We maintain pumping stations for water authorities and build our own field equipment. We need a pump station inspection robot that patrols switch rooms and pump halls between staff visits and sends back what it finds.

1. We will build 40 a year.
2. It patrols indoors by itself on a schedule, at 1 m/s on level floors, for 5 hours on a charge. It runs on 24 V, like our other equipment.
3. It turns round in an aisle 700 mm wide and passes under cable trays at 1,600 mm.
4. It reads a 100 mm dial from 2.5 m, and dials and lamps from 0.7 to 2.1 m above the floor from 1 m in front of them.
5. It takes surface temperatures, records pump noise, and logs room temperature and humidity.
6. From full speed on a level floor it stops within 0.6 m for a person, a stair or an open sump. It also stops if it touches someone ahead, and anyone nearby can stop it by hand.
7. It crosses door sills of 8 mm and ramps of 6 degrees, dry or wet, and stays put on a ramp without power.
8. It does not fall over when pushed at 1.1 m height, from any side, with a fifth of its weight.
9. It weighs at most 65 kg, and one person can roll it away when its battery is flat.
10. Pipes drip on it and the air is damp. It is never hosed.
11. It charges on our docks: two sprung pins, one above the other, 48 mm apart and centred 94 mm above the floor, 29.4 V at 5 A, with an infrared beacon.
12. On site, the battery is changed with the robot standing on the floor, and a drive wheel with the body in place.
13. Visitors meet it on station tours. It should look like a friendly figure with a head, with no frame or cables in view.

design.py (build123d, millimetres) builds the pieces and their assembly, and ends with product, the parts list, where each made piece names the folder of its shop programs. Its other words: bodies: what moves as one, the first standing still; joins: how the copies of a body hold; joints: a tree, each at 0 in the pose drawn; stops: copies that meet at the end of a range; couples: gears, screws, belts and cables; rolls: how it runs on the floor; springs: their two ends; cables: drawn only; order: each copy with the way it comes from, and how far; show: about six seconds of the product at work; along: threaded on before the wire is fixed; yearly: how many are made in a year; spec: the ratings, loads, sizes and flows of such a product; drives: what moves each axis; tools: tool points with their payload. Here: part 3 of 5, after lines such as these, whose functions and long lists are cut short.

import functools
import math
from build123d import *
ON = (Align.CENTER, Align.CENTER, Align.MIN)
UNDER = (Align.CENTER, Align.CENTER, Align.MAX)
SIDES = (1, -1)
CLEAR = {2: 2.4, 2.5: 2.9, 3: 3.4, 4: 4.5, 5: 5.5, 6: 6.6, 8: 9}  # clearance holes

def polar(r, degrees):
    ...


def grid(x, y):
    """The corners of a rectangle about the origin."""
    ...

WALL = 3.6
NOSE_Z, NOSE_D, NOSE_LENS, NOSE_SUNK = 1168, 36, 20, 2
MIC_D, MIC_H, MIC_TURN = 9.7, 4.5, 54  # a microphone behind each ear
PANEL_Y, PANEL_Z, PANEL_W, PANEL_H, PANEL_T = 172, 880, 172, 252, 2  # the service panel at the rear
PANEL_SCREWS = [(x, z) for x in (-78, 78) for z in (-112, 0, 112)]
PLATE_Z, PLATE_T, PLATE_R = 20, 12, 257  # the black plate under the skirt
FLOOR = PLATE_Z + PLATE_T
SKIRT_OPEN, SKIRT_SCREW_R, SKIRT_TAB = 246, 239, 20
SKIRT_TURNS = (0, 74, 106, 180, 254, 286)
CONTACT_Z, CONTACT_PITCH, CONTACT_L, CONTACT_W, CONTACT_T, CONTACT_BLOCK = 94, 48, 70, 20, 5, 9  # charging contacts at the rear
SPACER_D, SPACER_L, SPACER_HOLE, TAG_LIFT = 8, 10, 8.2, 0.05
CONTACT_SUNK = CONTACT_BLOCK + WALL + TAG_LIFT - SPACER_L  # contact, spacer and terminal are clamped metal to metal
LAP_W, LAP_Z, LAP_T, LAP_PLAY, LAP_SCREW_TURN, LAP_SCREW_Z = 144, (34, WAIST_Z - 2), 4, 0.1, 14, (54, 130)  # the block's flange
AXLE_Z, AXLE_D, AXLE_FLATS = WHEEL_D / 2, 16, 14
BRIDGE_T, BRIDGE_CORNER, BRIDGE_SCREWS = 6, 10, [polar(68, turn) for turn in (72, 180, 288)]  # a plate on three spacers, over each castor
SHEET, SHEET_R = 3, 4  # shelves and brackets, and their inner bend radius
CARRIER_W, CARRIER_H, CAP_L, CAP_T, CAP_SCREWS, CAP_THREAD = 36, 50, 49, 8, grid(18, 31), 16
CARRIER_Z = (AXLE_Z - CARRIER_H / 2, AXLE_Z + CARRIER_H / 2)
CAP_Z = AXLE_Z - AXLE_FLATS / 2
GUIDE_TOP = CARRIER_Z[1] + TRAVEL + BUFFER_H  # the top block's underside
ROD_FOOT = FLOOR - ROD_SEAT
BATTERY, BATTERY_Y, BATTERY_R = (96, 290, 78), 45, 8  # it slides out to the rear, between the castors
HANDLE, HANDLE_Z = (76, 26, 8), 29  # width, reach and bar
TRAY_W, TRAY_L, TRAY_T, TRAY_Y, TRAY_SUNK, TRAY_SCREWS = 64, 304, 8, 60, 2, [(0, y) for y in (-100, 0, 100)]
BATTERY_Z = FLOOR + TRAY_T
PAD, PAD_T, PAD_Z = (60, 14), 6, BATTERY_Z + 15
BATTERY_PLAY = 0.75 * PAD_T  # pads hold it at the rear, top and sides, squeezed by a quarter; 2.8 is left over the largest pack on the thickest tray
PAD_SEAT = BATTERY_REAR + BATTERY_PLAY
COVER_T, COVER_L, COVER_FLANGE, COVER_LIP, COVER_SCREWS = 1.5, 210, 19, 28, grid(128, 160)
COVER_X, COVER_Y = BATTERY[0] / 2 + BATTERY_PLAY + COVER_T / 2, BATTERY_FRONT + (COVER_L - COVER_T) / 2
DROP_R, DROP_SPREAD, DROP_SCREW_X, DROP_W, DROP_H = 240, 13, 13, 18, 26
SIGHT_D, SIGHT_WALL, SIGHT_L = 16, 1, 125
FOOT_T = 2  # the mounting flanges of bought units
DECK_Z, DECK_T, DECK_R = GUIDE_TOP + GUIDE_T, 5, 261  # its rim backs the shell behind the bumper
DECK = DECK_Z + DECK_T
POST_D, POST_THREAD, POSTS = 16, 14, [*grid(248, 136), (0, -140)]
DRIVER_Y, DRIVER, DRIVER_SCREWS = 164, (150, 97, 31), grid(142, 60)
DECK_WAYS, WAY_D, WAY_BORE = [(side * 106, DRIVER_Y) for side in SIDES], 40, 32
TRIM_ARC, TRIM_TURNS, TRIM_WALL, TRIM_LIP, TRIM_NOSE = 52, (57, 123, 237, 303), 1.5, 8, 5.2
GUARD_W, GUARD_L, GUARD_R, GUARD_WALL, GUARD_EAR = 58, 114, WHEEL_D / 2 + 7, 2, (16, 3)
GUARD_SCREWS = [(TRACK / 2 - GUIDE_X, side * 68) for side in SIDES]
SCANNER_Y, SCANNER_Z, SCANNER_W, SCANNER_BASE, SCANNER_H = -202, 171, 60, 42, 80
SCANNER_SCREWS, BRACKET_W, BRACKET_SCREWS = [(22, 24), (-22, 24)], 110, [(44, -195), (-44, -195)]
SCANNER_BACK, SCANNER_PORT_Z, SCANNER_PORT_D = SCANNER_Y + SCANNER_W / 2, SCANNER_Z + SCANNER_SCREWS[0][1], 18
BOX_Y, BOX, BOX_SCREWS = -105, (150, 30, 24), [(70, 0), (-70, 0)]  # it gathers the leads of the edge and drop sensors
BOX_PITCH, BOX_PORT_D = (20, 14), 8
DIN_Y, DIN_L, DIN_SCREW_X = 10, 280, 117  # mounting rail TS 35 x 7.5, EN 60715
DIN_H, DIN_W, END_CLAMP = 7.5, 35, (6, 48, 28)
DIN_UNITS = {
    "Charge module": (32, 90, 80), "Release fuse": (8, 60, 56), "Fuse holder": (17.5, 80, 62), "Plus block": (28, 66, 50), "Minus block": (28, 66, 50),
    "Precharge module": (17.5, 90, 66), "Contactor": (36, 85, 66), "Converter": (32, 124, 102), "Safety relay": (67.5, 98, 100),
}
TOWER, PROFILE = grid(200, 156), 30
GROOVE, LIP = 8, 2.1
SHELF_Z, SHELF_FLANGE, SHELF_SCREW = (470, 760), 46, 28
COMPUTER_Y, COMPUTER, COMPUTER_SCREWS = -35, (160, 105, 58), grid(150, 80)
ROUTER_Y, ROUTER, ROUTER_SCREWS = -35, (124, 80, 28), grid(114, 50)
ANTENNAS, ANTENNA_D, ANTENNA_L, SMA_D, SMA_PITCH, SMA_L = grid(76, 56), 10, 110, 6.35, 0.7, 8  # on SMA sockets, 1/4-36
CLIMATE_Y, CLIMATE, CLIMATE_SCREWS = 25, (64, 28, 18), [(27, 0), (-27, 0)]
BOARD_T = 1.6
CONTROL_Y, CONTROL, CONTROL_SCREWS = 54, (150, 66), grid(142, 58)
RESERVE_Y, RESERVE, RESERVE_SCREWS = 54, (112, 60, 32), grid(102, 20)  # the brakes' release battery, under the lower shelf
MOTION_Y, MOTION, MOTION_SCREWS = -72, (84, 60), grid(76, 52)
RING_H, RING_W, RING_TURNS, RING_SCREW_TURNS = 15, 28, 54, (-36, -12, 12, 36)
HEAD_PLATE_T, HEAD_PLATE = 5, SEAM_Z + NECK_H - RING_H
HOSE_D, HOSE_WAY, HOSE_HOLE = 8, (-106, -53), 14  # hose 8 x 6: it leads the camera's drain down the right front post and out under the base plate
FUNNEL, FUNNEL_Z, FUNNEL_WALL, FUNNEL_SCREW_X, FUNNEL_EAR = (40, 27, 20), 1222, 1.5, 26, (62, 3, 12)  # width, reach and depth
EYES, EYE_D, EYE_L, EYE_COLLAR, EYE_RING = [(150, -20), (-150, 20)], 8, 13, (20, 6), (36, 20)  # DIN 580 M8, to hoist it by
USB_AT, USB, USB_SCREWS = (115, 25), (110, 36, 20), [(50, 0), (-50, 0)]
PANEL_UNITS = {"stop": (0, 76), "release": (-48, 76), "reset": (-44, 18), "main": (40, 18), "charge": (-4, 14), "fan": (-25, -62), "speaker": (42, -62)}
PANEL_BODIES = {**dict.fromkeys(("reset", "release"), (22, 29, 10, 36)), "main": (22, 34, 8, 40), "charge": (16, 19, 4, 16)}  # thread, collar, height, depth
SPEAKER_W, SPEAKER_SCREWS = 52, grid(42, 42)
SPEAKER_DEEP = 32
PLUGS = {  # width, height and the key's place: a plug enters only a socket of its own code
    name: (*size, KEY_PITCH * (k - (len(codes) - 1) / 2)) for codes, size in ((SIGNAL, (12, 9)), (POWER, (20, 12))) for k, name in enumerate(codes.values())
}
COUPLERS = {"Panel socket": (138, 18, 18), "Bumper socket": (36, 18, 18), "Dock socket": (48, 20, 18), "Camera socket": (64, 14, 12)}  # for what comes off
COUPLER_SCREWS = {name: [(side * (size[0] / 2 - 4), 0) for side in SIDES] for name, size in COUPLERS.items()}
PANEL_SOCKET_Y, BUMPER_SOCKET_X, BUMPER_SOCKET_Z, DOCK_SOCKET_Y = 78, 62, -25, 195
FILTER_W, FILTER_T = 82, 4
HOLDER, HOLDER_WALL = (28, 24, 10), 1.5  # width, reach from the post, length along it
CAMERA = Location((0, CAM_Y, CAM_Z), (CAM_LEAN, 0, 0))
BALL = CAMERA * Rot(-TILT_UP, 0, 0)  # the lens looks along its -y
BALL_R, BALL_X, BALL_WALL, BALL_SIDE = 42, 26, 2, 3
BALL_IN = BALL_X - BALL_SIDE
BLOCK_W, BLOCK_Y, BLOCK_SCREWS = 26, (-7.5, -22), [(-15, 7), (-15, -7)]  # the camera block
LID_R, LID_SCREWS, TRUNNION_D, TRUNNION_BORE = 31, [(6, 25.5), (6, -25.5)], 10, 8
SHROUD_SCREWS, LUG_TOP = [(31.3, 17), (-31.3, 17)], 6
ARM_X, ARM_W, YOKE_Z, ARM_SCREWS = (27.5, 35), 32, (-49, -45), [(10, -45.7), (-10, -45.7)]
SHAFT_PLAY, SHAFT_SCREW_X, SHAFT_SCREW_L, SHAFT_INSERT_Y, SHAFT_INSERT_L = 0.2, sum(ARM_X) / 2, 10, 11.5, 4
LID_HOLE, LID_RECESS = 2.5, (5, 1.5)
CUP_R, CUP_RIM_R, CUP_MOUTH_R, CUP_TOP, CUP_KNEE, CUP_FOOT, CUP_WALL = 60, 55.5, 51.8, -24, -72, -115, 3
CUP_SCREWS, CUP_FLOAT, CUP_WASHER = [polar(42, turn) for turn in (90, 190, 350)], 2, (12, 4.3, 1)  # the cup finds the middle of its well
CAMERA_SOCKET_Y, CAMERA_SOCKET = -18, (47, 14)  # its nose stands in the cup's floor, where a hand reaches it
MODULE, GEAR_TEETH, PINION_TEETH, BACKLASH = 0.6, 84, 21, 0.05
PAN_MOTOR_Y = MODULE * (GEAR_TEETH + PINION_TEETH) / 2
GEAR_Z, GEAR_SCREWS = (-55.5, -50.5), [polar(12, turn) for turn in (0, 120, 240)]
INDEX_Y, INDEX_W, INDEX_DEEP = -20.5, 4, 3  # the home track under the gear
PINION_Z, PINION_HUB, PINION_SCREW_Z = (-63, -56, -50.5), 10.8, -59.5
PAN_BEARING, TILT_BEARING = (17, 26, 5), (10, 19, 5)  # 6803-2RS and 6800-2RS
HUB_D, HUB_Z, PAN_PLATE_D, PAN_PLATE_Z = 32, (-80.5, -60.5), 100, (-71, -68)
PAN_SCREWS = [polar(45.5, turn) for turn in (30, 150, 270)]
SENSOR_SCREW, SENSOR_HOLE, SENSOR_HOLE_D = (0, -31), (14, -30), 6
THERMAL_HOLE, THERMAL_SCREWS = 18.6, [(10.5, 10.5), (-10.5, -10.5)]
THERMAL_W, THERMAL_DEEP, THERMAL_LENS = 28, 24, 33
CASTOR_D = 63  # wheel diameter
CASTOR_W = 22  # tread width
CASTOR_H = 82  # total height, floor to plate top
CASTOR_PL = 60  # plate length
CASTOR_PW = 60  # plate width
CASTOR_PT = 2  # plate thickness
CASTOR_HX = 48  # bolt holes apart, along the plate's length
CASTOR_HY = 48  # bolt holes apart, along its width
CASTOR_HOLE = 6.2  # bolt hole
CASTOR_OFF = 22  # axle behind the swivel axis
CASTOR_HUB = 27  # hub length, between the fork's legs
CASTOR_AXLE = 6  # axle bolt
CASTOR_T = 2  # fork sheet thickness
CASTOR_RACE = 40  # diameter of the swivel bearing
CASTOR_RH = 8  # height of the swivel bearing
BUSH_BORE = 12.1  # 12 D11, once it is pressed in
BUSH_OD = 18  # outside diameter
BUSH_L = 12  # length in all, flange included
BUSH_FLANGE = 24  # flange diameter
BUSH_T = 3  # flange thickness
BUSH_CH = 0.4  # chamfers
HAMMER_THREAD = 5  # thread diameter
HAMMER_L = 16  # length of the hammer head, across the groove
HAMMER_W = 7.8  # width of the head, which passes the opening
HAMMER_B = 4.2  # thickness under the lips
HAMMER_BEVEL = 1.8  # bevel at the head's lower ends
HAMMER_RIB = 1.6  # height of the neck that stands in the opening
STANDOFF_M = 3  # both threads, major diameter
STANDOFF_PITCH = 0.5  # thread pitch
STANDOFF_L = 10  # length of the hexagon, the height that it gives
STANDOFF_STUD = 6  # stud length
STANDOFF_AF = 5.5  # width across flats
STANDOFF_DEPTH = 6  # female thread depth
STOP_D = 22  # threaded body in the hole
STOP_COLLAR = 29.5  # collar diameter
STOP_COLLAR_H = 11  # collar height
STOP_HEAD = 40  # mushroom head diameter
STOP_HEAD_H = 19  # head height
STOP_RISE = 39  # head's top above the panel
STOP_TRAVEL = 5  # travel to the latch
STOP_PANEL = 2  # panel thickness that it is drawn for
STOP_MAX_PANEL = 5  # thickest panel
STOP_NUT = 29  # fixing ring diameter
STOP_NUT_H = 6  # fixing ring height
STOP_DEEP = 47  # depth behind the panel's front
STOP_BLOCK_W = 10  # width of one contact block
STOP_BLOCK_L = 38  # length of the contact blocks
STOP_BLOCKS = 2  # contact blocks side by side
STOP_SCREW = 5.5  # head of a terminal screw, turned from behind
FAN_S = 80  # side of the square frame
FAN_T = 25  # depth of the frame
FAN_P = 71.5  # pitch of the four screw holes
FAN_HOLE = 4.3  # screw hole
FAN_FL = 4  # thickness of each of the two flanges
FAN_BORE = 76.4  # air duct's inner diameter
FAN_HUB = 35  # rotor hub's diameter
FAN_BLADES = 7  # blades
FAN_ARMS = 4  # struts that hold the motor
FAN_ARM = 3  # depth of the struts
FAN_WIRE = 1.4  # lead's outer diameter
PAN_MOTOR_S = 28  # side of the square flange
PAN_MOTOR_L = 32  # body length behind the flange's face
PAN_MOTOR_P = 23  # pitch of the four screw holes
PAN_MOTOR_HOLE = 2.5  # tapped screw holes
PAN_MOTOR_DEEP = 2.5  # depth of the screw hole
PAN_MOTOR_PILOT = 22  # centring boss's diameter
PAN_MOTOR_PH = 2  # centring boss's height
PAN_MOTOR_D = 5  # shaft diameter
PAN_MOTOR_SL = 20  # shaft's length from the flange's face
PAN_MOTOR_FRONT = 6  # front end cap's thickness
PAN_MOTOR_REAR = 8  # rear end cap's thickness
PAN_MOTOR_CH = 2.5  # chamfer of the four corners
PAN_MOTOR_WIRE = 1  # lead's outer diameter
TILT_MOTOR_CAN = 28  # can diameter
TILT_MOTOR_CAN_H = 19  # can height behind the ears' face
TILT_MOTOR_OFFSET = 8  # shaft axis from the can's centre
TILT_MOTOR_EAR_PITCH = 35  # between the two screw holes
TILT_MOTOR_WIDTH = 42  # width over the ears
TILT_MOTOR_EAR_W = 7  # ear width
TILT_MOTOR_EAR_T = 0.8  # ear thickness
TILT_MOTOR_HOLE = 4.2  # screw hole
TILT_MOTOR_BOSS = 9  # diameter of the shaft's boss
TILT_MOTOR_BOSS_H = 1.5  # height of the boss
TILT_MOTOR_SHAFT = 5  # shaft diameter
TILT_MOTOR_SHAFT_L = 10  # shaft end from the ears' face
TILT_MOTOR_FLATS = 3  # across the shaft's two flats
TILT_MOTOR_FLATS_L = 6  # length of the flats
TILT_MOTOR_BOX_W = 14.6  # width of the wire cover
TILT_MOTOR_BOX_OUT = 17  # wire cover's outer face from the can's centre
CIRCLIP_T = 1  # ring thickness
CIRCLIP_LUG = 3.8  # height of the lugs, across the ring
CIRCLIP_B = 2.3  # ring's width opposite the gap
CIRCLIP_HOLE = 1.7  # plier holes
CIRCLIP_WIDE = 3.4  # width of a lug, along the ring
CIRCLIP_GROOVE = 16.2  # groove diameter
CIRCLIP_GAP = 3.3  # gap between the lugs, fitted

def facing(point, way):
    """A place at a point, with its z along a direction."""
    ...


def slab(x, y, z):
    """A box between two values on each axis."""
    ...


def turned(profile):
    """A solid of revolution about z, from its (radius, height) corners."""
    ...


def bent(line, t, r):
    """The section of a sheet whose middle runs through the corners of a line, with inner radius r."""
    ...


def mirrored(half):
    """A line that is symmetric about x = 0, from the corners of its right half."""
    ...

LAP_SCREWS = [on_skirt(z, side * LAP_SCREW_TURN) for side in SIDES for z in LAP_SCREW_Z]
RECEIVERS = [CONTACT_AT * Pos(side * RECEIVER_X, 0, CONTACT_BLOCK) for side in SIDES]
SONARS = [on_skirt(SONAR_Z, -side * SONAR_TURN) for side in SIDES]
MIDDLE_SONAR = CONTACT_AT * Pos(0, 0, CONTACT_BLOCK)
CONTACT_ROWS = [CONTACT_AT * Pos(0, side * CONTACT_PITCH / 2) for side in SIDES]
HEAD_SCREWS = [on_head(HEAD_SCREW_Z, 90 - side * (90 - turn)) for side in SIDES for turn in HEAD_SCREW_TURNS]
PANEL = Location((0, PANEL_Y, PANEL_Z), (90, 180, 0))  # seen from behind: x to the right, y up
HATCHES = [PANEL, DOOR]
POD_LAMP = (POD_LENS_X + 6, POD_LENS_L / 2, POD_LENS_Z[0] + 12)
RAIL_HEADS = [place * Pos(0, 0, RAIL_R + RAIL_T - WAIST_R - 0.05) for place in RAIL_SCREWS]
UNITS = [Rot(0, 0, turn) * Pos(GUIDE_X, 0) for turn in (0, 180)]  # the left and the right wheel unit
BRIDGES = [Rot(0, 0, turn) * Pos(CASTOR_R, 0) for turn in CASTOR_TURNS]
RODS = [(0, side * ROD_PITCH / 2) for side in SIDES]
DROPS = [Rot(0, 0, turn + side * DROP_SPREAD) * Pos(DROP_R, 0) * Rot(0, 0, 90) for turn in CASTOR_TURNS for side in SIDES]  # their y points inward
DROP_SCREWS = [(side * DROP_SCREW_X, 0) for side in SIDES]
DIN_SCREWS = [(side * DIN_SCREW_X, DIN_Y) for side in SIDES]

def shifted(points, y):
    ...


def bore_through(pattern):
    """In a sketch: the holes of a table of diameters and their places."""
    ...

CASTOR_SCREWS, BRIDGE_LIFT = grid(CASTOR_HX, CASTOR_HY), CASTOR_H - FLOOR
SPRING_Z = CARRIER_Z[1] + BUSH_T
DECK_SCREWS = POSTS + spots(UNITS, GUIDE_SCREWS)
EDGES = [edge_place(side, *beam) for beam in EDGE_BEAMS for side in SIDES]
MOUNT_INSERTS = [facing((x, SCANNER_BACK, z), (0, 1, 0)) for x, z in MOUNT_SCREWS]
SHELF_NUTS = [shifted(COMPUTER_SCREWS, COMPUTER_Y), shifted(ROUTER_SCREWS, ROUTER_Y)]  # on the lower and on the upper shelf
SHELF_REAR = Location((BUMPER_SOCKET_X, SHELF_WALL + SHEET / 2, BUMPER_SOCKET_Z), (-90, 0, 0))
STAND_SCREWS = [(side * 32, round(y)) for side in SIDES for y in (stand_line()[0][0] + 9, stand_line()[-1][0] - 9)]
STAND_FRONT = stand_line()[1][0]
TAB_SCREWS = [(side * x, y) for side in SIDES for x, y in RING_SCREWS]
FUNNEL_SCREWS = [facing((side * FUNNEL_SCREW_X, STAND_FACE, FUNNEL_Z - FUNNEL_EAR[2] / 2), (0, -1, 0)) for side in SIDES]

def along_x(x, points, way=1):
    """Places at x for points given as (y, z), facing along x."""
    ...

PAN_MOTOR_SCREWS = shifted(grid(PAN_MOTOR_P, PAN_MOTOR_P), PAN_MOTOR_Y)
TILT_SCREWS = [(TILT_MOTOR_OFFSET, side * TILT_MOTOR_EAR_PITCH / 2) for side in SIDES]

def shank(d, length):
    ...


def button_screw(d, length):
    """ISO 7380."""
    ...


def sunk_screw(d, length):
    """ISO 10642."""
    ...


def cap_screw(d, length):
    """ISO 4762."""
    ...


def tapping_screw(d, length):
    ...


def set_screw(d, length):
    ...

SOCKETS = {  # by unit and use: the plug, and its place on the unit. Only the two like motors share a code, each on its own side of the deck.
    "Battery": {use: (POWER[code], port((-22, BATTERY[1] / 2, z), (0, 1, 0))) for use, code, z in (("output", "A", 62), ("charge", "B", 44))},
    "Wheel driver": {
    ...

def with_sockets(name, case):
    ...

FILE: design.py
def make_battery():
    wide, reach, bar = HANDLE
    with BuildPart() as pack:
        Box(*BATTERY, align=ON)
        fillet(pack.edges(), BATTERY_R)  # its round edges lead it into the cover
        with BuildSketch(Plane.XY.offset(HANDLE_Z)), Locations((0, BATTERY[1] / 2)):
            RectangleRounded(wide, 2 * reach, bar + 2)
            RectangleRounded(wide - 2 * bar, 2 * (reach - bar), 2, mode=Mode.SUBTRACT)
        extrude(amount=bar / 2, both=True)
    return with_sockets("Battery", pack.part)


def make_cable_holder():
    """A loop whose foot clips into a post's slot; z = 0 is the post's face, x runs along the slot."""
    wide, reach, long = HOLDER
    with BuildPart() as holder:
        with BuildSketch(Plane.YZ):
            with Locations((0, reach / 2)):
                RectangleRounded(wide, reach, 4)
                RectangleRounded(wide - 2 * HOLDER_WALL, reach - 2 * HOLDER_WALL, 4 - HOLDER_WALL, mode=Mode.SUBTRACT)
            Polygon(*mirrored([(GROOVE / 2, 0), (GROOVE / 2, -LIP), (6, -LIP), (6, -LIP - 2.5)]), align=None)
        extrude(amount=long / 2, both=True)
    return holder.part


def flanged_case(size, screws, d, fins=0):
    """A unit's case on two mounting flanges."""
    long, wide, high = size
    with BuildPart() as case:
        with BuildSketch():
            RectangleRounded(long, wide, 2)
            bore_through([(CLEAR[d], screws)])
        extrude(amount=FOOT_T)
        with BuildSketch():
            RectangleRounded(2 * screws[0][0] - 3 * d, wide, 3)
        extrude(amount=high)
        if fins:
            with Locations((0, 0, high)), GridLocations(0, 7, 1, fins):
                Box(long, 4, 14, mode=Mode.SUBTRACT)
    return case.part


def coupler(name):
    return with_sockets(name, flanged_case(COUPLERS[name], COUPLER_SCREWS[name], 3))


def make_camera_socket():
    """It hangs under the stand's top; its nose reaches through into the cup."""
    with BuildPart() as socket:
        add(flanged_case(COUPLERS["Camera socket"], COUPLER_SCREWS["Camera socket"], 3))
        with BuildSketch():
            RectangleRounded(*CAMERA_SOCKET, 2)
        extrude(amount=-SHEET - CUP_WALL)
    return with_sockets("Camera socket", socket.part)


def make_router():
    with BuildPart() as router:
        add(flanged_case(ROUTER, ROUTER_SCREWS, 4))
        with Locations(*[(x, y, ROUTER[2]) for x, y in ANTENNAS]):
            Cylinder(SMA_D / 2, SMA_L, align=ON)
    return with_sockets("Router", router.part)


def make_antenna():
    r = ANTENNA_D / 2
    return turned([(0, SMA_L + 1), (SMA_D / 2, SMA_L + 1), (SMA_D / 2, 0), (r, 0), (r, 28), (r - 1, 30), (r - 1.5, ANTENNA_L - 1), (r - 2.5, ANTENNA_L), (0, ANTENNA_L)])


def barrel_sensor(d, length, bezel=0):
    """A round sensor that looks along z from z = 0; a bezel stands on the face that it is set in."""
    front = [(d / 2, 0), (d / 2 + bezel, 0), (d / 2 + bezel / 2, bezel)] if bezel else [(d / 2, 0)]
    sleeve = [(0, -length), (2, -length), (2.5, 3 - length)]  # where its lead leaves
    return turned([*sleeve, (d / 2 - 0.5, 3 - length), (d / 2, 3.5 - length), *front, (d / 2 - 1.5, bezel), (d / 2 - 1.5, bezel - 0.5), (0, bezel - 0.5)])


def make_lifting_eye():
    (collar, high), (outer, inner) = EYE_COLLAR, EYE_RING
    with BuildPart() as eye:
        add(turned([*shank(EYE_D, EYE_L), (EYE_D / 2, 0), (collar / 2, 0), (collar / 2, high / 2), (2, high), (0, high)]))
        with Locations(Location((0, 0, outer / 2 + 0.5), (90, 0, 0))):
            Torus((outer + inner) / 4, (outer - inner) / 4)
    return eye.part


def make_fan_filter():
    with BuildPart() as guard:
        with BuildSketch():
            RectangleRounded(FILTER_W, FILTER_W, 5)
            bore_through([(CLEAR[4], grid(FAN_P, FAN_P))])
            for y in range(-32, 33, 4):
                with Locations((0, y)):
                    Rectangle(round(math.sqrt(FAN_BORE**2 - 4 * y * y)) - 2, 2.5, mode=Mode.SUBTRACT)
        extrude(amount=FILTER_T)
    return guard.part


def make_drop_sensor():
    with BuildPart() as sensor:
        add(flanged_case((2 * DROP_SCREW_X + 8, DROP_W, DROP_H), DROP_SCREWS, 3))
        Cylinder(6, 4, align=UNDER)  # its lens stands in the tube
    return sensor.part


def make_sensor_box():
    with BuildPart() as box:
        add(flanged_case(BOX, BOX_SCREWS, 3))
        with Locations((0, 0, BOX[2])), GridLocations(*BOX_PITCH, 6, 2):
            Hole(BOX_PORT_D / 2, 4)
    return box.part


def make_scanner_base():
    with BuildPart() as base:
        with BuildSketch():
            RectangleRounded(SCANNER_W, SCANNER_W, 4)
        extrude(amount=SCANNER_BASE)
        chamfer(base.faces().sort_by(Axis.Z)[0].edges(), 3)
        with Locations(*[(x, y, SCANNER_BASE) for x, y in grid(SCANNER_W - 10, SCANNER_W - 10)]):
            Hole(2.5, 2)
        with Locations(*[facing((x, SCANNER_W / 2, z), (0, 1, 0)) for x, z in SCANNER_SCREWS]):
            Hole(1.5, 7)  # M3
    return base.part


def make_scanner_hood():
    r, top = SCANNER_W / 2 - 1, SCANNER_H
    return turned([(0, SCANNER_BASE), (r, SCANNER_BASE), (r, SCANNER_BASE + 5), (r - 1.5, SCANNER_BASE + 6), (r - 5, top - 3), (r - 8, top), (0, top)])


def make_din_rail():
    with BuildPart() as rail:
        extrude(Plane.YZ * bent(mirrored([(13, 0.5), (13, DIN_H - 0.5), (DIN_W / 2, DIN_H - 0.5)]), 1, 0.8), amount=DIN_L / 2, both=True)
        with Locations(*shifted(DIN_SCREWS, -DIN_Y)):
            Cylinder(CLEAR[5] / 2, 4, mode=Mode.SUBTRACT)
    return rail.part


DIN_HOOK = [(DIN_W / 2, 0), (DIN_W / 2, -1), (DIN_W / 2 - 1.5, -1), (DIN_W / 2 - 1.5, -4)]


def make_end_clamp():
    wide, long, high = END_CLAMP
    with BuildPart() as clamp:
        with BuildSketch(Plane.YZ):
            Polygon(*mirrored([*DIN_HOOK, (long / 2, -4), (long / 2, high / 2), (long / 4, high)]), align=None)
        extrude(amount=wide / 2, both=True)
    return clamp.part


def din_unit(name):
    """A unit that clips on the mounting rail, with terminals on its two shoulders; z = 0 is the rail's top."""
    wide, long, high = DIN_UNITS[name]
    half = [*DIN_HOOK, (long / 2, -4), (long / 2, high - 16), (long / 2 - 18, high - 16), (long / 2 - 18, high)]
    with BuildPart() as unit:
        with BuildSketch(Plane.YZ):
            Polygon(*mirrored(half), align=None)
        extrude(amount=wide / 2, both=True)
        with Locations(*[terminal(name, k, side, at=(0, 0, 0)) for side in SIDES for k in range(int(wide // 7))]):
            Hole(2.6, 4)
    return unit.part


def din_place(name):
    names = list(DIN_UNITS)
    before, total = (sum(DIN_UNITS[n][0] for n in some) for some in (names[: names.index(name)], names))
    return before + DIN_UNITS[name][0] / 2 - total / 2, DIN_Y, DECK + DIN_H


def terminal(name, k, side, at=None):
    """The k-th terminal on the front (-1) or rear (1) shoulder of a rail unit."""
    (wide, long, high), (x, y, z) = DIN_UNITS[name], at or din_place(name)
    return x + 7 * (k - (wide // 7 - 1) / 2), y + side * (long / 2 - 9), z + high - 16


def panel_unit(name):
    """A button, switch or socket for one round hole; its collar seats on z = 0."""
    d, collar, high, deep = PANEL_BODIES[name]
    with BuildPart() as unit:
        add(turned([
            (0, -deep), (d / 2 - 1.5, -deep), (d / 2 - 1.5, -12), (d / 2, -12), (d / 2, 0), (collar / 2, 0), (collar / 2, high - 1),
            (collar / 2 - 1, high), (d / 2 - 1.5, high), (d / 2 - 1.5, high - 3), (0, high - 3),
        ]))
        with Locations((0, 0, high - 3)):
            if name == "main":
                Box(7, d - 4, 16, align=ON)
            elif name in ("reset", "release"):
                Cylinder(d / 2 - 2, 3.5, align=ON)
            else:
                with GridLocations(5, 5, 2, 2):
                    Cylinder(0.8, 2.5, align=ON)
    return unit.part


def make_speaker():
    with BuildPart() as speaker:
        with BuildSketch():
            RectangleRounded(SPEAKER_W, SPEAKER_W, 5)
            bore_through([(CLEAR[3], SPEAKER_SCREWS)])
        extrude(amount=FOOT_T)
        add(turned([(0, 0), (23.5, 0), (23.5, 5), (14, 16), (17, 16), (17, SPEAKER_DEEP), (0, SPEAKER_DEEP)]))
        Cone(22, 7, 11, align=ON, mode=Mode.SUBTRACT)
    return speaker.part


def make_ring_terminal():
    with BuildPart() as tag:
        with BuildSketch():
            Circle(5)
            Rectangle(5, 12, align=(Align.CENTER, Align.MAX))
            Circle(2.65, mode=Mode.SUBTRACT)
        extrude(amount=1)
        with Locations(Location((0, -12, 2.9), (90, 0, 0))):
            Cylinder(2.6, 8)
    return tag.part


def make_lamp():
    with BuildPart() as lamp:
        add(turned([(0, 0), (2.9, 0), (2.9, 1), (2.5, 1), (2.5, 6.1), (1.8, 7.9), (0, 8.6)]))
        with GridLocations(2.5, 0, 2, 1):
            Box(0.5, 0.5, 4, align=UNDER)
    return lamp.part


def make_microphone():
    return turned([(0, -MIC_H), (MIC_D / 2, -MIC_H), (MIC_D / 2, 0), (MIC_D / 2 - 1, 0), (MIC_D / 2 - 1, -0.3), (0, -0.3)])


def disc(d, t):
    return turned([(0, 0), (d / 2, 0), (d / 2, t), (0, t)])


def make_thermal_imager():
    with BuildPart() as imager:
        Box(THERMAL_W, THERMAL_W, THERMAL_DEEP, align=UNDER)
        add(turned([(0, 0), (9, 0), (9, THERMAL_LENS), (7, THERMAL_LENS), (6, THERMAL_LENS - 2), (0, THERMAL_LENS - 2)]))
        with Locations(*THERMAL_SCREWS):
            Hole(1.5, 7)  # M3
    return imager.part


def make_camera_block():
    with BuildPart() as block:
        add(slab((-BLOCK_W / 2, BLOCK_W / 2), BLOCK_Y, (-BLOCK_W / 2, BLOCK_W / 2)))
        with Locations(facing((0, BLOCK_Y[1], 0), (0, -1, 0))):
            add(turned([(0, 0), (9, 0), (9, 12.5), (7.5, 12.5), (5, 10.5), (0, 11.5)]))
        with Locations(*along_x(BLOCK_W / 2, BLOCK_SCREWS)):
            Hole(1.5, 9)  # M3
    return block.part


def make_home_sensor():
    with BuildPart() as sensor:
        add(slab((-4, 4), (SENSOR_SCREW[1] - 4, INDEX_Y + 3), (0, 3)))
        add(slab((-4, 4), (INDEX_Y - 3.5, INDEX_Y + 3), (0, 10)))
        with Locations((*SENSOR_SCREW, 3)):
            Hole(CLEAR[2.5] / 2)
    return sensor.part


def make_castor_plate():
    with BuildPart() as plate:
        with Locations((0, 0, -CASTOR_PT / 2)):
            Box(CASTOR_PL, CASTOR_PW, CASTOR_PT)
        fillet(plate.edges().filter_by(Axis.Z), 2.5 * CASTOR_PT)
        with GridLocations(CASTOR_HX, CASTOR_HY, 2, 2):
            Hole(CASTOR_HOLE / 2)
        with Locations((0, 0, -CASTOR_PT)):  # upper ball race
            Cone(0.36 * CASTOR_RACE, 0.46 * CASTOR_RACE, 0.45 * CASTOR_RH, rotation=(180, 0, 0), align=ON)
        floor = CASTOR_PT + CASTOR_RH + CASTOR_T
        with Locations((0, 0, -CASTOR_PT)):  # king pin, riveted under the fork
            Cylinder(CASTOR_AXLE / 2 + 1, floor + 0.2 - CASTOR_PT, align=UNDER)
        with Locations((0, 0, -floor - 0.2)):
            Cone(0.8 * CASTOR_AXLE + 1, 0.6 * CASTOR_AXLE, 0.3 * CASTOR_AXLE, rotation=(180, 0, 0), align=ON)
        Cylinder(0.8 * CASTOR_AXLE, CASTOR_PT, mode=Mode.SUBTRACT)  # the pin's head lies sunk in the plate
    return plate.part


def make_castor_fork():
    top, axle = -CASTOR_PT - CASTOR_RH, CASTOR_D / 2 - CASTOR_H
    with BuildPart() as fork:
        with BuildSketch(Plane.YZ):  # bent sheet: a crown and two legs
            with Locations((0, top - CASTOR_H)):
                RectangleRounded(CASTOR_HUB + 2 * CASTOR_T, 2 * CASTOR_H, 2.5 * CASTOR_T)
                RectangleRounded(CASTOR_HUB, 2 * CASTOR_H - 2 * CASTOR_T, 1.5 * CASTOR_T, mode=Mode.SUBTRACT)
        extrude(amount=2 * CASTOR_D, both=True)
        with BuildSketch(Plane.XZ):  # outline from the side
            with Locations((-CASTOR_OFF, axle)):
                Circle(1.3 * CASTOR_AXLE)
            with Locations((0, top - CASTOR_RH / 2)):
                Rectangle(CASTOR_RACE, CASTOR_RH)
            make_hull()
        extrude(amount=CASTOR_D, both=True, mode=Mode.INTERSECT)
        with Locations((0, 0, top)):  # lower ball race
            Cone(CASTOR_RACE / 2, 0.46 * CASTOR_RACE, 0.5 * CASTOR_RH, align=ON)
        with Locations((0, 0, top)):
            Cylinder(CASTOR_AXLE / 2 + 1.1, 3 * CASTOR_RH, mode=Mode.SUBTRACT)
        with Locations(Location((-CASTOR_OFF, 0, axle), (90, 0, 0))):
            Cylinder(CASTOR_AXLE / 2, CASTOR_HUB + 2 * CASTOR_T + 1.6 * CASTOR_AXLE)
        for side in (-1, 1):  # bolt head and nut
            with BuildSketch(Plane((-CASTOR_OFF, side * (CASTOR_HUB / 2 + CASTOR_T), axle), (1, 0, 0), (0, side, 0))):
                RegularPolygon(0.8 * CASTOR_AXLE, 6, major_radius=False)
            extrude(amount=0.65 * CASTOR_AXLE)
    return fork.part


def make_castor_wheel():
    with BuildPart() as wheel:
        with Locations(Location((-CASTOR_OFF, 0, CASTOR_D / 2 - CASTOR_H), (90, 0, 0))):
            Cylinder(CASTOR_D / 2, CASTOR_W)
        fillet(wheel.edges().filter_by(GeomType.CIRCLE), 0.16 * CASTOR_W)
        for side in (-1, 1):
            with Locations(Location((-CASTOR_OFF, side * CASTOR_W / 2, CASTOR_D / 2 - CASTOR_H), (90, 0, 0))):
                Cylinder(0.38 * CASTOR_D, 0.06 * CASTOR_W, mode=Mode.SUBTRACT)  # the rim lies in from the tread
                Cylinder(0.33 * CASTOR_D, 0.6 * CASTOR_W, mode=Mode.SUBTRACT)
        with Locations(Location((-CASTOR_OFF, 0, CASTOR_D / 2 - CASTOR_H), (90, 0, 0))):
            Cylinder(0.9 * CASTOR_AXLE + 2, CASTOR_HUB - 0.4)
            Cylinder(CASTOR_AXLE / 2 + 0.1, 2 * CASTOR_HUB, mode=Mode.SUBTRACT)
    return wheel.part


def make_bush():
    with BuildPart() as bush:
        with Locations((0, 0, BUSH_T - BUSH_L)):
            Cylinder(BUSH_OD / 2, BUSH_L, align=ON)
        Cylinder(BUSH_FLANGE / 2, BUSH_T, align=ON)
        Cylinder(BUSH_BORE / 2, 3 * BUSH_L, mode=Mode.SUBTRACT)
        rims = bush.edges().filter_by(GeomType.CIRCLE).group_by(Axis.Z)
        chamfer(rims[0] + rims[-1], BUSH_CH)
    return bush.part


def make_hammer_nut():
    with BuildPart() as nut:
        with BuildSketch(Plane.YZ):
            with BuildLine():
                Polyline(
                    (-HAMMER_L / 2, 0), (-HAMMER_L / 2, HAMMER_BEVEL - HAMMER_B), (HAMMER_BEVEL - HAMMER_L / 2, -HAMMER_B),
                    (HAMMER_L / 2 - HAMMER_BEVEL, -HAMMER_B), (HAMMER_L / 2, HAMMER_BEVEL - HAMMER_B), (HAMMER_L / 2, 0), close=True,
                )
            make_face()
        extrude(amount=HAMMER_W / 2, both=True)
        with BuildSketch() as plan:
            Rectangle(HAMMER_W, HAMMER_L)
            fillet([v for v in plan.vertices() if v.X * v.Y > 0], HAMMER_W * 0.45)  # two corners are round, so that it can turn one way
        extrude(amount=-HAMMER_B, mode=Mode.INTERSECT)
        with BuildSketch() as neck:
            Rectangle(HAMMER_W, HAMMER_W)
            fillet([v for v in neck.vertices() if v.X * v.Y > 0], HAMMER_W * 0.45)  # the neck's other corners stop it at a quarter turn
        extrude(amount=HAMMER_RIB)
        Cylinder(HAMMER_THREAD / 2, 4 * HAMMER_B, mode=Mode.SUBTRACT)
    return nut.part


def make_standoff():
    with BuildPart() as standoff:
        Cylinder(0.59 * STANDOFF_AF, STANDOFF_L, align=ON)
        chamfer(standoff.edges().filter_by(GeomType.CIRCLE), 0.08 * STANDOFF_AF)  # turned ends, which cut the hexagon's corners
        with BuildSketch():
            RegularPolygon(STANDOFF_AF / 2, 6, major_radius=False, rotation=30)
        extrude(amount=STANDOFF_L, mode=Mode.INTERSECT)
        with Locations((0, 0, STANDOFF_L)):
            Cylinder(STANDOFF_M / 2, STANDOFF_DEPTH, align=UNDER, mode=Mode.SUBTRACT)  # female thread, at its major diameter
        Cylinder(STANDOFF_M / 2 - 0.65 * STANDOFF_PITCH, 1.5 * STANDOFF_PITCH, align=UNDER)  # undercut
        with Locations((0, 0, -1.5 * STANDOFF_PITCH)):
            Cylinder(STANDOFF_M / 2, STANDOFF_STUD - 1.5 * STANDOFF_PITCH, align=UNDER)  # stud
        chamfer(standoff.edges().group_by(Axis.Z)[0], 0.6 * STANDOFF_PITCH)
    return standoff.part


def make_stop_body():
    with BuildPart() as body:
        Cylinder(STOP_COLLAR / 2, STOP_COLLAR_H, align=ON)
        fillet(body.edges().group_by(Axis.Z)[-1], 1.2)
        Cylinder(STOP_D / 2, STOP_MAX_PANEL + STOP_NUT_H + 2, rotation=(180, 0, 0), align=ON)
        with Locations((0, 0, STOP_COLLAR_H)):
            Cylinder(0.41 * STOP_D + 0.15, 2 * STOP_TRAVEL + 2, mode=Mode.SUBTRACT)  # the head's stem slides here
    return body.part


def make_stop_head():
    with BuildPart() as head:
        with Locations((0, 0, STOP_RISE - STOP_HEAD_H / 2)):
            Cylinder(STOP_HEAD / 2, STOP_HEAD_H)
        fillet(head.edges().group_by(Axis.Z)[-1], 0.5 * STOP_HEAD_H)
        fillet(head.edges().group_by(Axis.Z)[0], 1.5)
        with Locations((0, 0, STOP_COLLAR_H - 0.8)):
            Cylinder(0.41 * STOP_D, STOP_RISE - STOP_COLLAR_H - 2, align=ON)
        with BuildSketch(Plane.XY.offset(STOP_RISE)):  # arrows that show the way to turn
            for a in (0, 120, 240):
                SlotArc(CenterArc((0, 0), 0.19 * STOP_HEAD, a, 60), 0.035 * STOP_HEAD)
                with Locations(Location((0.19 * STOP_HEAD * math.cos(math.radians(a)), 0.19 * STOP_HEAD * math.sin(math.radians(a)), 0), (0, 0, a + 30))):
                    RegularPolygon(0.07 * STOP_HEAD, 3)
        extrude(amount=-0.7, mode=Mode.SUBTRACT)
    return head.part


def make_stop_nut():
    with BuildPart() as nut:
        with Locations((0, 0, -STOP_PANEL - STOP_NUT_H / 2)):
            Cylinder(STOP_NUT / 2, STOP_NUT_H)
            with PolarLocations(STOP_NUT / 2, 12):
                Cylinder(0.05 * STOP_NUT, STOP_NUT_H, mode=Mode.SUBTRACT)
            Cylinder(STOP_D / 2, STOP_NUT_H, mode=Mode.SUBTRACT)
    return nut.part


def make_stop_contacts():
    top = -STOP_MAX_PANEL - STOP_NUT_H - 2
    with BuildPart() as contacts:
        with Locations((0, 0, top - 3)):
            Box(STOP_COLLAR, STOP_COLLAR, 6)  # coupling on the body's end
        fillet(contacts.edges().filter_by(Axis.Z), 2)
        with Locations((0, 0, (top - 6 - STOP_DEEP) / 2)):
            with GridLocations(STOP_BLOCK_W, 0, STOP_BLOCKS, 1):
                Box(STOP_BLOCK_W - 0.3, STOP_BLOCK_L, STOP_DEEP + top - 6)
        with GridLocations(STOP_BLOCK_W, STOP_BLOCK_L, STOP_BLOCKS, 2):
            with Locations((0, 0, 8 - STOP_DEEP)):
                Box(4.5, 12, 4.5, mode=Mode.SUBTRACT)  # the wire goes in at the block's end
        with GridLocations(STOP_BLOCK_W, STOP_BLOCK_L - 10, STOP_BLOCKS, 2):
            with Locations((0, 0, -STOP_DEEP)):
                Cylinder(STOP_SCREW / 2 + 0.5, 6, mode=Mode.SUBTRACT)
            with Locations((0, 0, 2.2 - STOP_DEEP)):
                Cylinder(STOP_SCREW / 2, 2.4)  # terminal screw, sunk
            with Locations((0, 0, 1 - STOP_DEEP)):
                Box(STOP_SCREW, 1, 1.6, mode=Mode.SUBTRACT)
    return contacts.part


def make_fan_frame():
    with BuildPart() as frame:
        with BuildSketch(Plane.XY, Plane.XY.offset(FAN_T - FAN_FL)):
            RectangleRounded(FAN_S, FAN_S, (FAN_S - FAN_P) * 0.42)
        extrude(amount=FAN_FL)
        with Locations((0, 0, FAN_T / 2)):
            Cylinder(FAN_S / 2 - 0.2, FAN_T)
            Cylinder(FAN_BORE / 2, FAN_T, mode=Mode.SUBTRACT)
        with Locations((0, 0, FAN_ARM / 2)):
            Cylinder(FAN_HUB / 2, FAN_ARM)  # motor's base, with the circuit board inside
        reach = (FAN_BORE + 1 - FAN_HUB) / 2 + 1
        for k in range(FAN_ARMS):
            with Locations(Location((0, 0, 0), (0, 0, 360 / FAN_ARMS * k - 90)) * Location((FAN_HUB / 2 - 1 + reach / 2, 0, FAN_ARM / 2))):
                Box(reach, 2 * FAN_WIRE + 1.4, FAN_ARM)
        with Locations(*[(x, y, FAN_T / 2) for x in (-FAN_P / 2, FAN_P / 2) for y in (-FAN_P / 2, FAN_P / 2)]):
            Cylinder(FAN_HOLE / 2, FAN_T, mode=Mode.SUBTRACT)
        with Locations((0, -FAN_HUB / 2 + 1 - FAN_S / 2, FAN_WIRE / 2)):
            Box(2 * FAN_WIRE + 0.1, FAN_S, FAN_WIRE + 0.1, mode=Mode.SUBTRACT)  # the leads' channel, out through the flange
    return frame.part


def make_fan_rotor():
    low, high = FAN_ARM + 0.4, FAN_T - 0.5
    tall, tip = high - low - 0.8, FAN_BORE / 2 - 0.012 * FAN_S - 0.1
    with BuildPart() as blade:
        for r, lean in ((FAN_HUB / 2 - 0.6, 48), (tip + 2, 28)):
            c, s = math.cos(math.radians(lean)), math.sin(math.radians(lean))
            half = tall / s / 2 * 0.94
            with BuildSketch(Plane((r, 0, (low + high) / 2), (0, c, s), (1, 0, 0))):
                with BuildLine():
                    ThreePointArc((-half, 0), (0, half * 0.14 + 0.5 + FAN_S / 150), (half, 0))
                    ThreePointArc((half, 0), (0, half * 0.14), (-half, 0))
                make_face()
        loft()
        with Locations((0, 0, (low + high) / 2)):
            Cylinder(tip, high - low, mode=Mode.INTERSECT)
    with BuildPart() as rotor:
        with Locations((0, 0, (low + high) / 2)):
            Cylinder(FAN_HUB / 2, high - low)
        fillet(rotor.edges().group_by(Axis.Z)[-1], FAN_HUB * 0.04)
        for k in range(FAN_BLADES):
            add(blade.part.rotate(Axis.Z, 360 / FAN_BLADES * k))
    return rotor.part


def pan_motor_length(top, tall):
    """A length of the body behind the flange."""
    with BuildPart() as block:
        with Locations((0, 0, top - tall / 2)):
            Box(PAN_MOTOR_S, PAN_MOTOR_S, tall)
        chamfer(block.edges().filter_by(Axis.Z), PAN_MOTOR_CH)
    return block.part


def make_pan_motor_caps():
    with BuildPart() as caps:
        with Locations((0, 0, -PAN_MOTOR_FRONT / 2)):
            Box(PAN_MOTOR_S, PAN_MOTOR_S, PAN_MOTOR_FRONT)
        chamfer(caps.edges().filter_by(Axis.Z), PAN_MOTOR_CH)
        with Locations((0, 0, PAN_MOTOR_PH / 2)):
            Cylinder(PAN_MOTOR_PILOT / 2, PAN_MOTOR_PH)
        with Locations((0, 0, PAN_MOTOR_PH)):
            Hole(PAN_MOTOR_D / 2 + 0.1, PAN_MOTOR_PH + PAN_MOTOR_FRONT - 1)
            CounterBoreHole(PAN_MOTOR_D / 2 + 0.1, PAN_MOTOR_D * 0.9, 0.6, PAN_MOTOR_PH + 1)  # shallow recess in front of the bearing
        with Locations(*[(x, y, 0) for x in (-PAN_MOTOR_P / 2, PAN_MOTOR_P / 2) for y in (-PAN_MOTOR_P / 2, PAN_MOTOR_P / 2)]):
            Hole(PAN_MOTOR_HOLE / 2, PAN_MOTOR_DEEP)
        add(pan_motor_length(PAN_MOTOR_REAR - PAN_MOTOR_L, PAN_MOTOR_REAR))
        with Locations((0, -PAN_MOTOR_S / 2, PAN_MOTOR_REAR * 0.6 - PAN_MOTOR_L)):
            Box(4 * PAN_MOTOR_WIRE + 1.5, 4, PAN_MOTOR_WIRE + 1.5, mode=Mode.SUBTRACT)  # where the leads come out
        with Locations(*[(x, y, -PAN_MOTOR_L + 0.6) for x in (-PAN_MOTOR_P / 2, PAN_MOTOR_P / 2) for y in (-PAN_MOTOR_P / 2, PAN_MOTOR_P / 2)]):
            Cylinder((PAN_MOTOR_S - PAN_MOTOR_P) / 4, 1.2, mode=Mode.SUBTRACT)  # the case screws' heads lie in these
    return caps.part


def make_pan_motor_stator():
    return pan_motor_length(-PAN_MOTOR_FRONT, PAN_MOTOR_L - PAN_MOTOR_FRONT - PAN_MOTOR_REAR)


def make_pan_motor_shaft():
    low = 1.2 - PAN_MOTOR_FRONT
    with BuildPart() as shaft:
        with Locations((0, 0, (PAN_MOTOR_SL + low) / 2)):
            Cylinder(PAN_MOTOR_D / 2, PAN_MOTOR_SL - low)
        chamfer(shaft.edges().group_by(Axis.Z)[-1], 0.06 * PAN_MOTOR_D)
    return shaft.part


def make_tilt_motor_case():
    with BuildPart() as motor:
        with Locations((0, -TILT_MOTOR_OFFSET, -TILT_MOTOR_CAN_H)):
            Cylinder(TILT_MOTOR_CAN / 2, TILT_MOTOR_CAN_H, align=ON)
        fillet(motor.edges().group_by(Axis.Z)[0], 0.8)
        with BuildSketch(Plane.XY.offset(-TILT_MOTOR_EAR_T)):
            with Locations((0, -TILT_MOTOR_OFFSET)):
                SlotOverall(TILT_MOTOR_WIDTH, TILT_MOTOR_EAR_W)
        extrude(amount=TILT_MOTOR_EAR_T)
        Cylinder(TILT_MOTOR_BOSS / 2, TILT_MOTOR_BOSS_H, align=ON)
        with Locations((-TILT_MOTOR_EAR_PITCH / 2, -TILT_MOTOR_OFFSET, 0), (TILT_MOTOR_EAR_PITCH / 2, -TILT_MOTOR_OFFSET, 0)):
            Cylinder(TILT_MOTOR_HOLE / 2, 4 * TILT_MOTOR_EAR_T, mode=Mode.SUBTRACT)
        Cylinder(TILT_MOTOR_SHAFT / 2 + 0.05, 12, mode=Mode.SUBTRACT)  # the shaft's bearing
    return motor.part


def make_tilt_motor_cover():
    with BuildPart() as cover:
        with Locations((0, -TILT_MOTOR_OFFSET - TILT_MOTOR_BOX_OUT, -TILT_MOTOR_CAN_H + 1)):
            Box(TILT_MOTOR_BOX_W, TILT_MOTOR_BOX_OUT, TILT_MOTOR_CAN_H - 2.5, align=(Align.CENTER, Align.MIN, Align.MIN))
        fillet(cover.edges().filter_by(Axis.Z), 1)
        with Locations((0, -TILT_MOTOR_OFFSET, -TILT_MOTOR_CAN_H / 2)):
            Cylinder(TILT_MOTOR_CAN / 2, TILT_MOTOR_CAN_H, mode=Mode.SUBTRACT)  # hugs the can
    return cover.part


def make_tilt_motor_shaft():
    with BuildPart() as shaft:
        with Locations((0, 0, -5.5)):
            Cylinder(TILT_MOTOR_SHAFT / 2, TILT_MOTOR_SHAFT_L + 5.5, align=ON)
        with Locations((0, TILT_MOTOR_FLATS / 2, TILT_MOTOR_SHAFT_L - TILT_MOTOR_FLATS_L)):
            Box(TILT_MOTOR_SHAFT, TILT_MOTOR_SHAFT, TILT_MOTOR_FLATS_L, align=(Align.CENTER, Align.MIN, Align.MIN), mode=Mode.SUBTRACT)
        with Locations((0, -TILT_MOTOR_FLATS / 2, TILT_MOTOR_SHAFT_L - TILT_MOTOR_FLATS_L)):
            Box(TILT_MOTOR_SHAFT, TILT_MOTOR_SHAFT, TILT_MOTOR_FLATS_L, align=(Align.CENTER, Align.MAX, Align.MIN), mode=Mode.SUBTRACT)
    return shaft.part


def make_circlip():
    inner = CIRCLIP_GROOVE / 2  # it sits on the groove's floor
    across = CIRCLIP_GAP / 2 + CIRCLIP_WIDE / 2  # from the middle to a plier hole
    with BuildPart() as ring:
        with BuildSketch() as flat:
            with Locations((0, 0.2 * CIRCLIP_B)):
                Circle(inner + 0.8 * CIRCLIP_B)  # off centre: the ring thins towards its lugs
            with Locations((-across, -0.6 * inner), (across, -0.6 * inner)):
                Rectangle(CIRCLIP_WIDE, inner + CIRCLIP_LUG, align=(Align.CENTER, Align.MAX))
            Circle(inner + CIRCLIP_LUG, mode=Mode.INTERSECT)
            Circle(inner, mode=Mode.SUBTRACT)
            Rectangle(CIRCLIP_GAP, inner + 2 * CIRCLIP_LUG, align=(Align.CENTER, Align.MAX), mode=Mode.SUBTRACT)
            fillet(flat.vertices(), 0.15 * CIRCLIP_B)
            down = math.sqrt((inner + CIRCLIP_LUG - CIRCLIP_HOLE) ** 2 - across**2)
            with Locations((-across, -down), (across, -down)):
                Circle(CIRCLIP_HOLE / 2, mode=Mode.SUBTRACT)  # for the pliers
        extrude(amount=CIRCLIP_T)
    return ring.part


# Where the pieces sit

HERE = [Location()]
FLIP = Rot(180, 0, 0)
HALF_TURNS = [Rot(0, 0, turn) for turn in (0, 180)]


def above(points, z, frames=HERE):
    """Places at a height, facing up."""
    return [frame * Pos(x, y, z) for frame in frames for x, y in points]


def below(points, z, frames=HERE):
    return [place * FLIP for place in above(points, z, frames)]


CENTRE = [(0, 0)]
HUBS = [unit * Location(Plane.YZ.shift_origin((0, 0, AXLE_Z))) for unit in UNITS]
CASTORS = [Pos(place.position) * Pos(0, 0, CASTOR_H) * Rot(0, 0, -90) for place in BRIDGES]  # they trail to the rear
SHELF_SPOTS = [Location(Plane((x, y + math.copysign(PROFILE / 2, y), z - SHELF_SCREW), (0, 0, 1), (0, y, 0))) for z in SHELF_Z for x, y in TOWER]
BOARD_SPOTS = above(shifted(CONTROL_SCREWS, CONTROL_Y), SHELF_Z[0]) + above(shifted(MOTION_SCREWS, MOTION_Y), HEAD_PLATE)
CONTROL_AT, MOTION_AT = Pos(0, CONTROL_Y, SHELF_Z[0] + STANDOFF_L), Pos(0, MOTION_Y, HEAD_PLATE + STANDOFF_L)
ON_PANEL = {name: PANEL * Pos(*point) for name, point in PANEL_UNITS.items()}
OUTSIDE = {name: [place * Pos(0, 0, PANEL_T)] for name, place in ON_PANEL.items()}
INSIDE = {name: [place * FLIP] for name, place in ON_PANEL.items()}
CONTACT_FACE, TAG_T = CONTACT_BLOCK - CONTACT_SUNK + CONTACT_T, 1

TAGS = [row * Pos(0, 0, -WALL - TAG_LIFT) * Rot(0, 180, -90) for row in CONTACT_ROWS]
FAN_AT = INSIDE["fan"][0] * Pos(0, 0, FAN_T) * Rot(0, 180, 0)  # it blows inward, over the climate sensor
THERMAL = Pos(0, STAND_FRONT + SHEET / 2, NOSE_Z) * Location(Plane.XZ)
PAN_MOTOR = CAMERA * Pos(0, PAN_MOTOR_Y, PAN_PLATE_Z[0])
PINION = CAMERA * Pos(0, PAN_MOTOR_Y)  # a gap of the pinion faces a tooth of the gear
PINION *= Rot(0, 0, -90 + 180 / PINION_TEETH)
PAN_BEARINGS = above(CENTRE, HUB_Z[0], [CAMERA]) + above(CENTRE, HUB_Z[1] - PAN_BEARING[2], [CAMERA])
TILT_BEARINGS = [CAMERA * place for place in along_x(-ARM_X[0], CENTRE, -1)]
TILT_MOTOR = Location(Plane((BALL_IN, 0, 0), (0, 0, 1), (1, 0, 0)))
LID = BALL * Location(Plane((0, 0, 0), (0, 1, 0), (-1, 0, 0)))
LAMPS = [facing((side * (POD_LAMP[0] - 1), *POD_LAMP[1:]), (side, 0, 0)) for side in SIDES]

CASES = {
    "Battery": Pos(0, BATTERY_Y, BATTERY_Z), "USB hub": Pos(*USB_AT, HEAD_PLATE), "Wheel driver": Pos(0, DRIVER_Y, DECK),
    "Computer": Pos(0, COMPUTER_Y, SHELF_Z[0]), "Router": Pos(0, ROUTER_Y, SHELF_Z[1]), "Panel socket": Pos(0, PANEL_SOCKET_Y, SHELF_Z[1]),
    "Bumper socket": Pos(0, 0, SHELF_Z[0]) * SHELF_REAR, "Dock socket": Pos(0, DOCK_SOCKET_Y, DECK_Z) * FLIP,
    "Release battery": Pos(0, RESERVE_Y, SHELF_Z[0] - SHEET) * FLIP,
    "Camera socket": CAMERA * Pos(0, CAMERA_SOCKET_Y, CUP_FOOT - SHEET) * FLIP,
}
PLUGGED = {kind: [(name, CASES[name] * place) for name, sockets in SOCKETS.items() for own, place in sockets.values() if own == kind] for kind in PLUGS}

# Screws in metal are set with medium threadlocker; the cap screws are tightened to 2.5 N m.
SCREWS = {  # standard, thread, length, places
    "Castor screw": ("ISO7380", 6, 8, below(CASTOR_SCREWS, CASTOR_H - CASTOR_PT, BRIDGES)),
    "Bridge screw": ("ISO4762", 6, 65, above(BRIDGE_SCREWS, CASTOR_H + BRIDGE_T, BRIDGES)),
    "Skirt screw": ("ISO7380", 5, 12, above([polar(SKIRT_SCREW_R, turn) for turn in SKIRT_TURNS], FLOOR + WALL)),
    "Contact screw": ("ISO10642", 5, 25, above(CENTRE, CONTACT_FACE, CONTACT_ROWS)),
    "Rod screw": ("ISO10642", 6, 16, above(RODS, DECK_Z, UNITS)),
    "Rod foot screw": ("ISO7380", 6, 16, below(RODS, PLATE_Z, UNITS)),
    "Cap screw": ("ISO4762", 6, 20, below(CAP_SCREWS, CAP_Z - CAP_T, UNITS)),
    "Base screw": ("ISO10642", 6, 20, below(POSTS, PLATE_Z)),
    "Cover screw": ("ISO7380", 5, 8, above(shifted(COVER_SCREWS, COVER_Y), FLOOR + COVER_T)),
    "Tray screw": ("ISO10642", 5, 12, above(shifted(TRAY_SCREWS, TRAY_Y), BATTERY_Z - TRAY_SUNK)),
    "Block screw": ("ISO7380", 4, 8, above(CENTRE, LAP_T, LAP_SCREWS)),
    "Mudguard screw": ("ISO7380", 4, 8, above(GUARD_SCREWS, DECK + GUARD_EAR[1], UNITS)),
    "Mount screw": ("ISO7380", 3, 8, above(CENTRE, SHEET, MOUNT_INSERTS)),
    "Socket screw": ("ISO7380", 3, 5, [place for name, points in COUPLER_SCREWS.items() for place in above(points, FOOT_T, [CASES[name]])]),
    "Drop sensor screw": ("ISO7380", 3, 8, above(DROP_SCREWS, DECK + FOOT_T, DROPS)),
    "Box screw": ("ISO7380", 3, 8, above(shifted(BOX_SCREWS, BOX_Y), DECK + FOOT_T)),
    "Deck screw": ("ISO7380", 6, 16, above(DECK_SCREWS, DECK)),
    "Rail screw": ("ISO7380", 5, 6, above(DIN_SCREWS, DECK + 1)),
    "Driver screw": ("ISO7380", 4, 8, above(shifted(DRIVER_SCREWS, DRIVER_Y), DECK + FOOT_T)),
    "Bracket screw": ("ISO7380", 5, 8, above(BRACKET_SCREWS, DECK + SHEET)),
    "Scanner screw": ("ISO7380", 3, 8, [facing((x, SCANNER_BACK + SHEET, SCANNER_Z + z), (0, 1, 0)) for x, z in SCANNER_SCREWS]),
    "Tower screw": ("ISO7380", 8, 20, below(TOWER, DECK_Z) + above(TOWER, HEAD_PLATE)),
    "Shelf screw": ("ISO7380", 5, 10, above(CENTRE, SHEET, SHELF_SPOTS)),
    "Computer screw": ("ISO7380", 4, 8, above(shifted(COMPUTER_SCREWS, COMPUTER_Y), SHELF_Z[0] + FOOT_T)),
    "Router screw": ("ISO7380", 4, 8, above(shifted(ROUTER_SCREWS, ROUTER_Y), SHELF_Z[1] + FOOT_T)),
    "Climate screw": ("ISO7380", 3, 8, above(shifted(CLIMATE_SCREWS, CLIMATE_Y), SHELF_Z[1] + FOOT_T)),
    "Release battery screw": ("ISO7380", 3, 6, above(RESERVE_SCREWS, FOOT_T, [CASES["Release battery"]])),
    "Board screw": ("ISO7380", 3, 6, above(CENTRE, STANDOFF_L + BOARD_T, BOARD_SPOTS)),
    "Bumper screw": ("ISO10642", 3, 12, RAIL_HEADS),
    "Neck screw": ("ISO7380", 5, 20, above(TAB_SCREWS, HEAD_PLATE + RING_H)),
    "Stand screw": ("ISO7380", 5, 8, above(STAND_SCREWS, HEAD_PLATE + SHEET)),
    "USB hub screw": ("ISO7380", 3, 6, above(USB_SCREWS, FOOT_T, [CASES["USB hub"]])),
    "Funnel screw": ("ISO7380", 3, 6, above(CENTRE, FUNNEL_EAR[1], FUNNEL_SCREWS)),
    "Imager screw": ("ISO7380", 3, 8, above(THERMAL_SCREWS, SHEET, [THERMAL])),
    "Head screw": ("ISO10642", 4, 12, HEAD_SCREWS),
    "Cup screw": ("ISO7380", 4, 10, above(CUP_SCREWS, CUP_FOOT + CUP_WALL + CUP_WASHER[2], [CAMERA])),
    "Pan plate screw": ("ISO7380", 3, 8, above(PAN_SCREWS, PAN_PLATE_Z[1], [CAMERA])),
    "Pan motor screw": ("ISO4762", 2.5, 5, above(PAN_MOTOR_SCREWS, PAN_PLATE_Z[1], [CAMERA])),
    "Home sensor screw": ("ISO4762", 2.5, 6, above([SENSOR_SCREW], PAN_PLATE_Z[1] + 3, [CAMERA])),
    "Pinion screw": ("ISO4026", 3, 3, [PINION * facing((-PAN_MOTOR_D / 2 - 3, 0, PINION_SCREW_Z), (-1, 0, 0))]),
    "Gear screw": ("ISO7380", 3, 14, above(GEAR_SCREWS, YOKE_Z[1], [CAMERA])),
    "Arm screw": ("TAPPING", 2.9, 16, [CAMERA * place for place in along_x(ARM_X[1], ARM_SCREWS)]),
    "Shaft screw": ("ISO4026", 3, SHAFT_SCREW_L, [CAMERA * facing((SHAFT_SCREW_X, -TILT_MOTOR_FLATS / 2 - SHAFT_SCREW_L, 0), (0, -1, 0))]),
    "Shroud screw": ("TAPPING", 2.2, 9.5, above(SHROUD_SCREWS, LUG_TOP + 3, [CAMERA])),
    "Lid screw": ("TAPPING", 2.2, 9.5, above(LID_SCREWS, BALL_X - LID_RECESS[1], [LID])),
    "Tilt motor screw": ("ISO7380", 3, 4, [BALL * place for place in along_x(BALL_IN - TILT_MOTOR_EAR_T, TILT_SCREWS, -1)]),
    "Camera screw": ("ISO10642", 3, 20, [BALL * place for place in along_x(BALL_X, BLOCK_SCREWS)]),
    "Panel screw": ("ISO7380", 4, 6, above(PANEL_SCREWS, PANEL_T, HATCHES)),
    "Fan screw": ("ISO7380", 4, 16, above(grid(FAN_P, FAN_P), FILTER_T, OUTSIDE["fan"])),
    "Speaker screw": ("ISO7380", 3, 10, above(SPEAKER_SCREWS, 0, OUTSIDE["speaker"])),
}
SCREW_SHAPES = {"ISO7380": button_screw, "ISO10642": sunk_screw, "ISO4762": cap_screw, "ISO4026": set_screw, "TAPPING": tapping_screw}

PLACES = {
    **{name: row[3] for name, row in SCREWS.items()},
    "Castor bridge": above(CENTRE, CASTOR_H, BRIDGES),
    "Bridge spacer": above(BRIDGE_SCREWS, FLOOR, BRIDGES),
    "Castor plate": above(CENTRE, CASTOR_H, BRIDGES),
    "Castor fork": CASTORS,
    "Castor wheel": CASTORS,
    "Charging contact": above(CENTRE, CONTACT_FACE, CONTACT_ROWS),
    "Contact spacer": above(CENTRE, -WALL - TAG_LIFT, CONTACT_ROWS),
    "Ring terminal": TAGS,
    "Contact nut": above(CENTRE, TAG_T, TAGS),
    "Dock receiver": RECEIVERS,
    "Skirt insert": LAP_SCREWS,
    "Sonar": [*SONARS, MIDDLE_SONAR],
    "Guide block": below(CENTRE, DECK_Z, UNITS),
    "Guide rod": above(RODS, ROD_FOOT, UNITS),
    "Stop ring": above(RODS, FLOOR, UNITS),
    "Wheel spring": above(RODS, SPRING_Z, UNITS),
    "Buffer": above(CENTRE, GUIDE_TOP, UNITS),
    "Wheel carrier": above(CENTRE, AXLE_Z, UNITS),
    "Upper bush": above(RODS, CARRIER_Z[1], UNITS),
    "Lower bush": below(RODS, CARRIER_Z[0], UNITS),
    "Axle cap": above(CENTRE, CAP_Z - CAP_T, UNITS),
    "Hub stator": HUBS,
    "Hub brake": HUBS,
    "Hub rotor": HUBS,
    "Hub tyre": HUBS,
    "Battery pad": [
        Location((0, PAD_SEAT, PAD_Z), (90, 0, 0)),
        *[
            Location(Plane((x * (BATTERY[0] / 2 + BATTERY_PLAY), BATTERY_Y, BATTERY_Z + BATTERY[2] / 2 + z * (BATTERY[2] / 2 + BATTERY_PLAY)), (0, 1, 0), (-x, 0, -z)))
            for x, z in ((0, 1), (1, 0), (-1, 0))
        ],
    ],
    "Drop sensor": above(CENTRE, DECK, DROPS),
    "Sight tube": above(CENTRE, DECK - SIGHT_L, DROPS),
    "Edge sensor": EDGES,
    "Mount insert": MOUNT_INSERTS,
    "Mudguard": above(CENTRE, DECK, UNITS),
    "Edge trim": [Pos(0, 0, DECK_Z) * Rot(0, 0, turn) for turn in TRIM_TURNS],
    "Antenna": above(ANTENNAS, ROUTER[2], [CASES["Router"]]),
    "Lifting eye": above(EYES, HEAD_PLATE),
    "Eye nut": below(EYES, HEAD_PLATE - HEAD_PLATE_T),
    "Cup washer": above(CUP_SCREWS, CUP_FOOT + CUP_WALL, [CAMERA]),
    "Deck post": above(POSTS, FLOOR),
    "Deck grommet": above(DECK_WAYS, DECK_Z),
    "Hose grommet": [Pos(*HOSE_WAY, z) for z in (DECK_Z, HEAD_PLATE - HEAD_PLATE_T)],
    "End clamp": above([(side * (sum(size[0] for size in DIN_UNITS.values()) + END_CLAMP[0]) / 2, DIN_Y) for side in SIDES], DECK + DIN_H),
    "Tower post": above(TOWER, DECK),
    "Hammer nut": above(CENTRE, -LIP, SHELF_SPOTS),
    "Shelf": [Pos(0, 0, z) for z in SHELF_Z],
    "Shelf nut": [place for points, z in zip(SHELF_NUTS, SHELF_Z) for place in below(points, z - SHEET)],
    "Stand nut": below(CUP_SCREWS, CUP_FOOT - SHEET, [CAMERA]),
    "Standoff": BOARD_SPOTS,
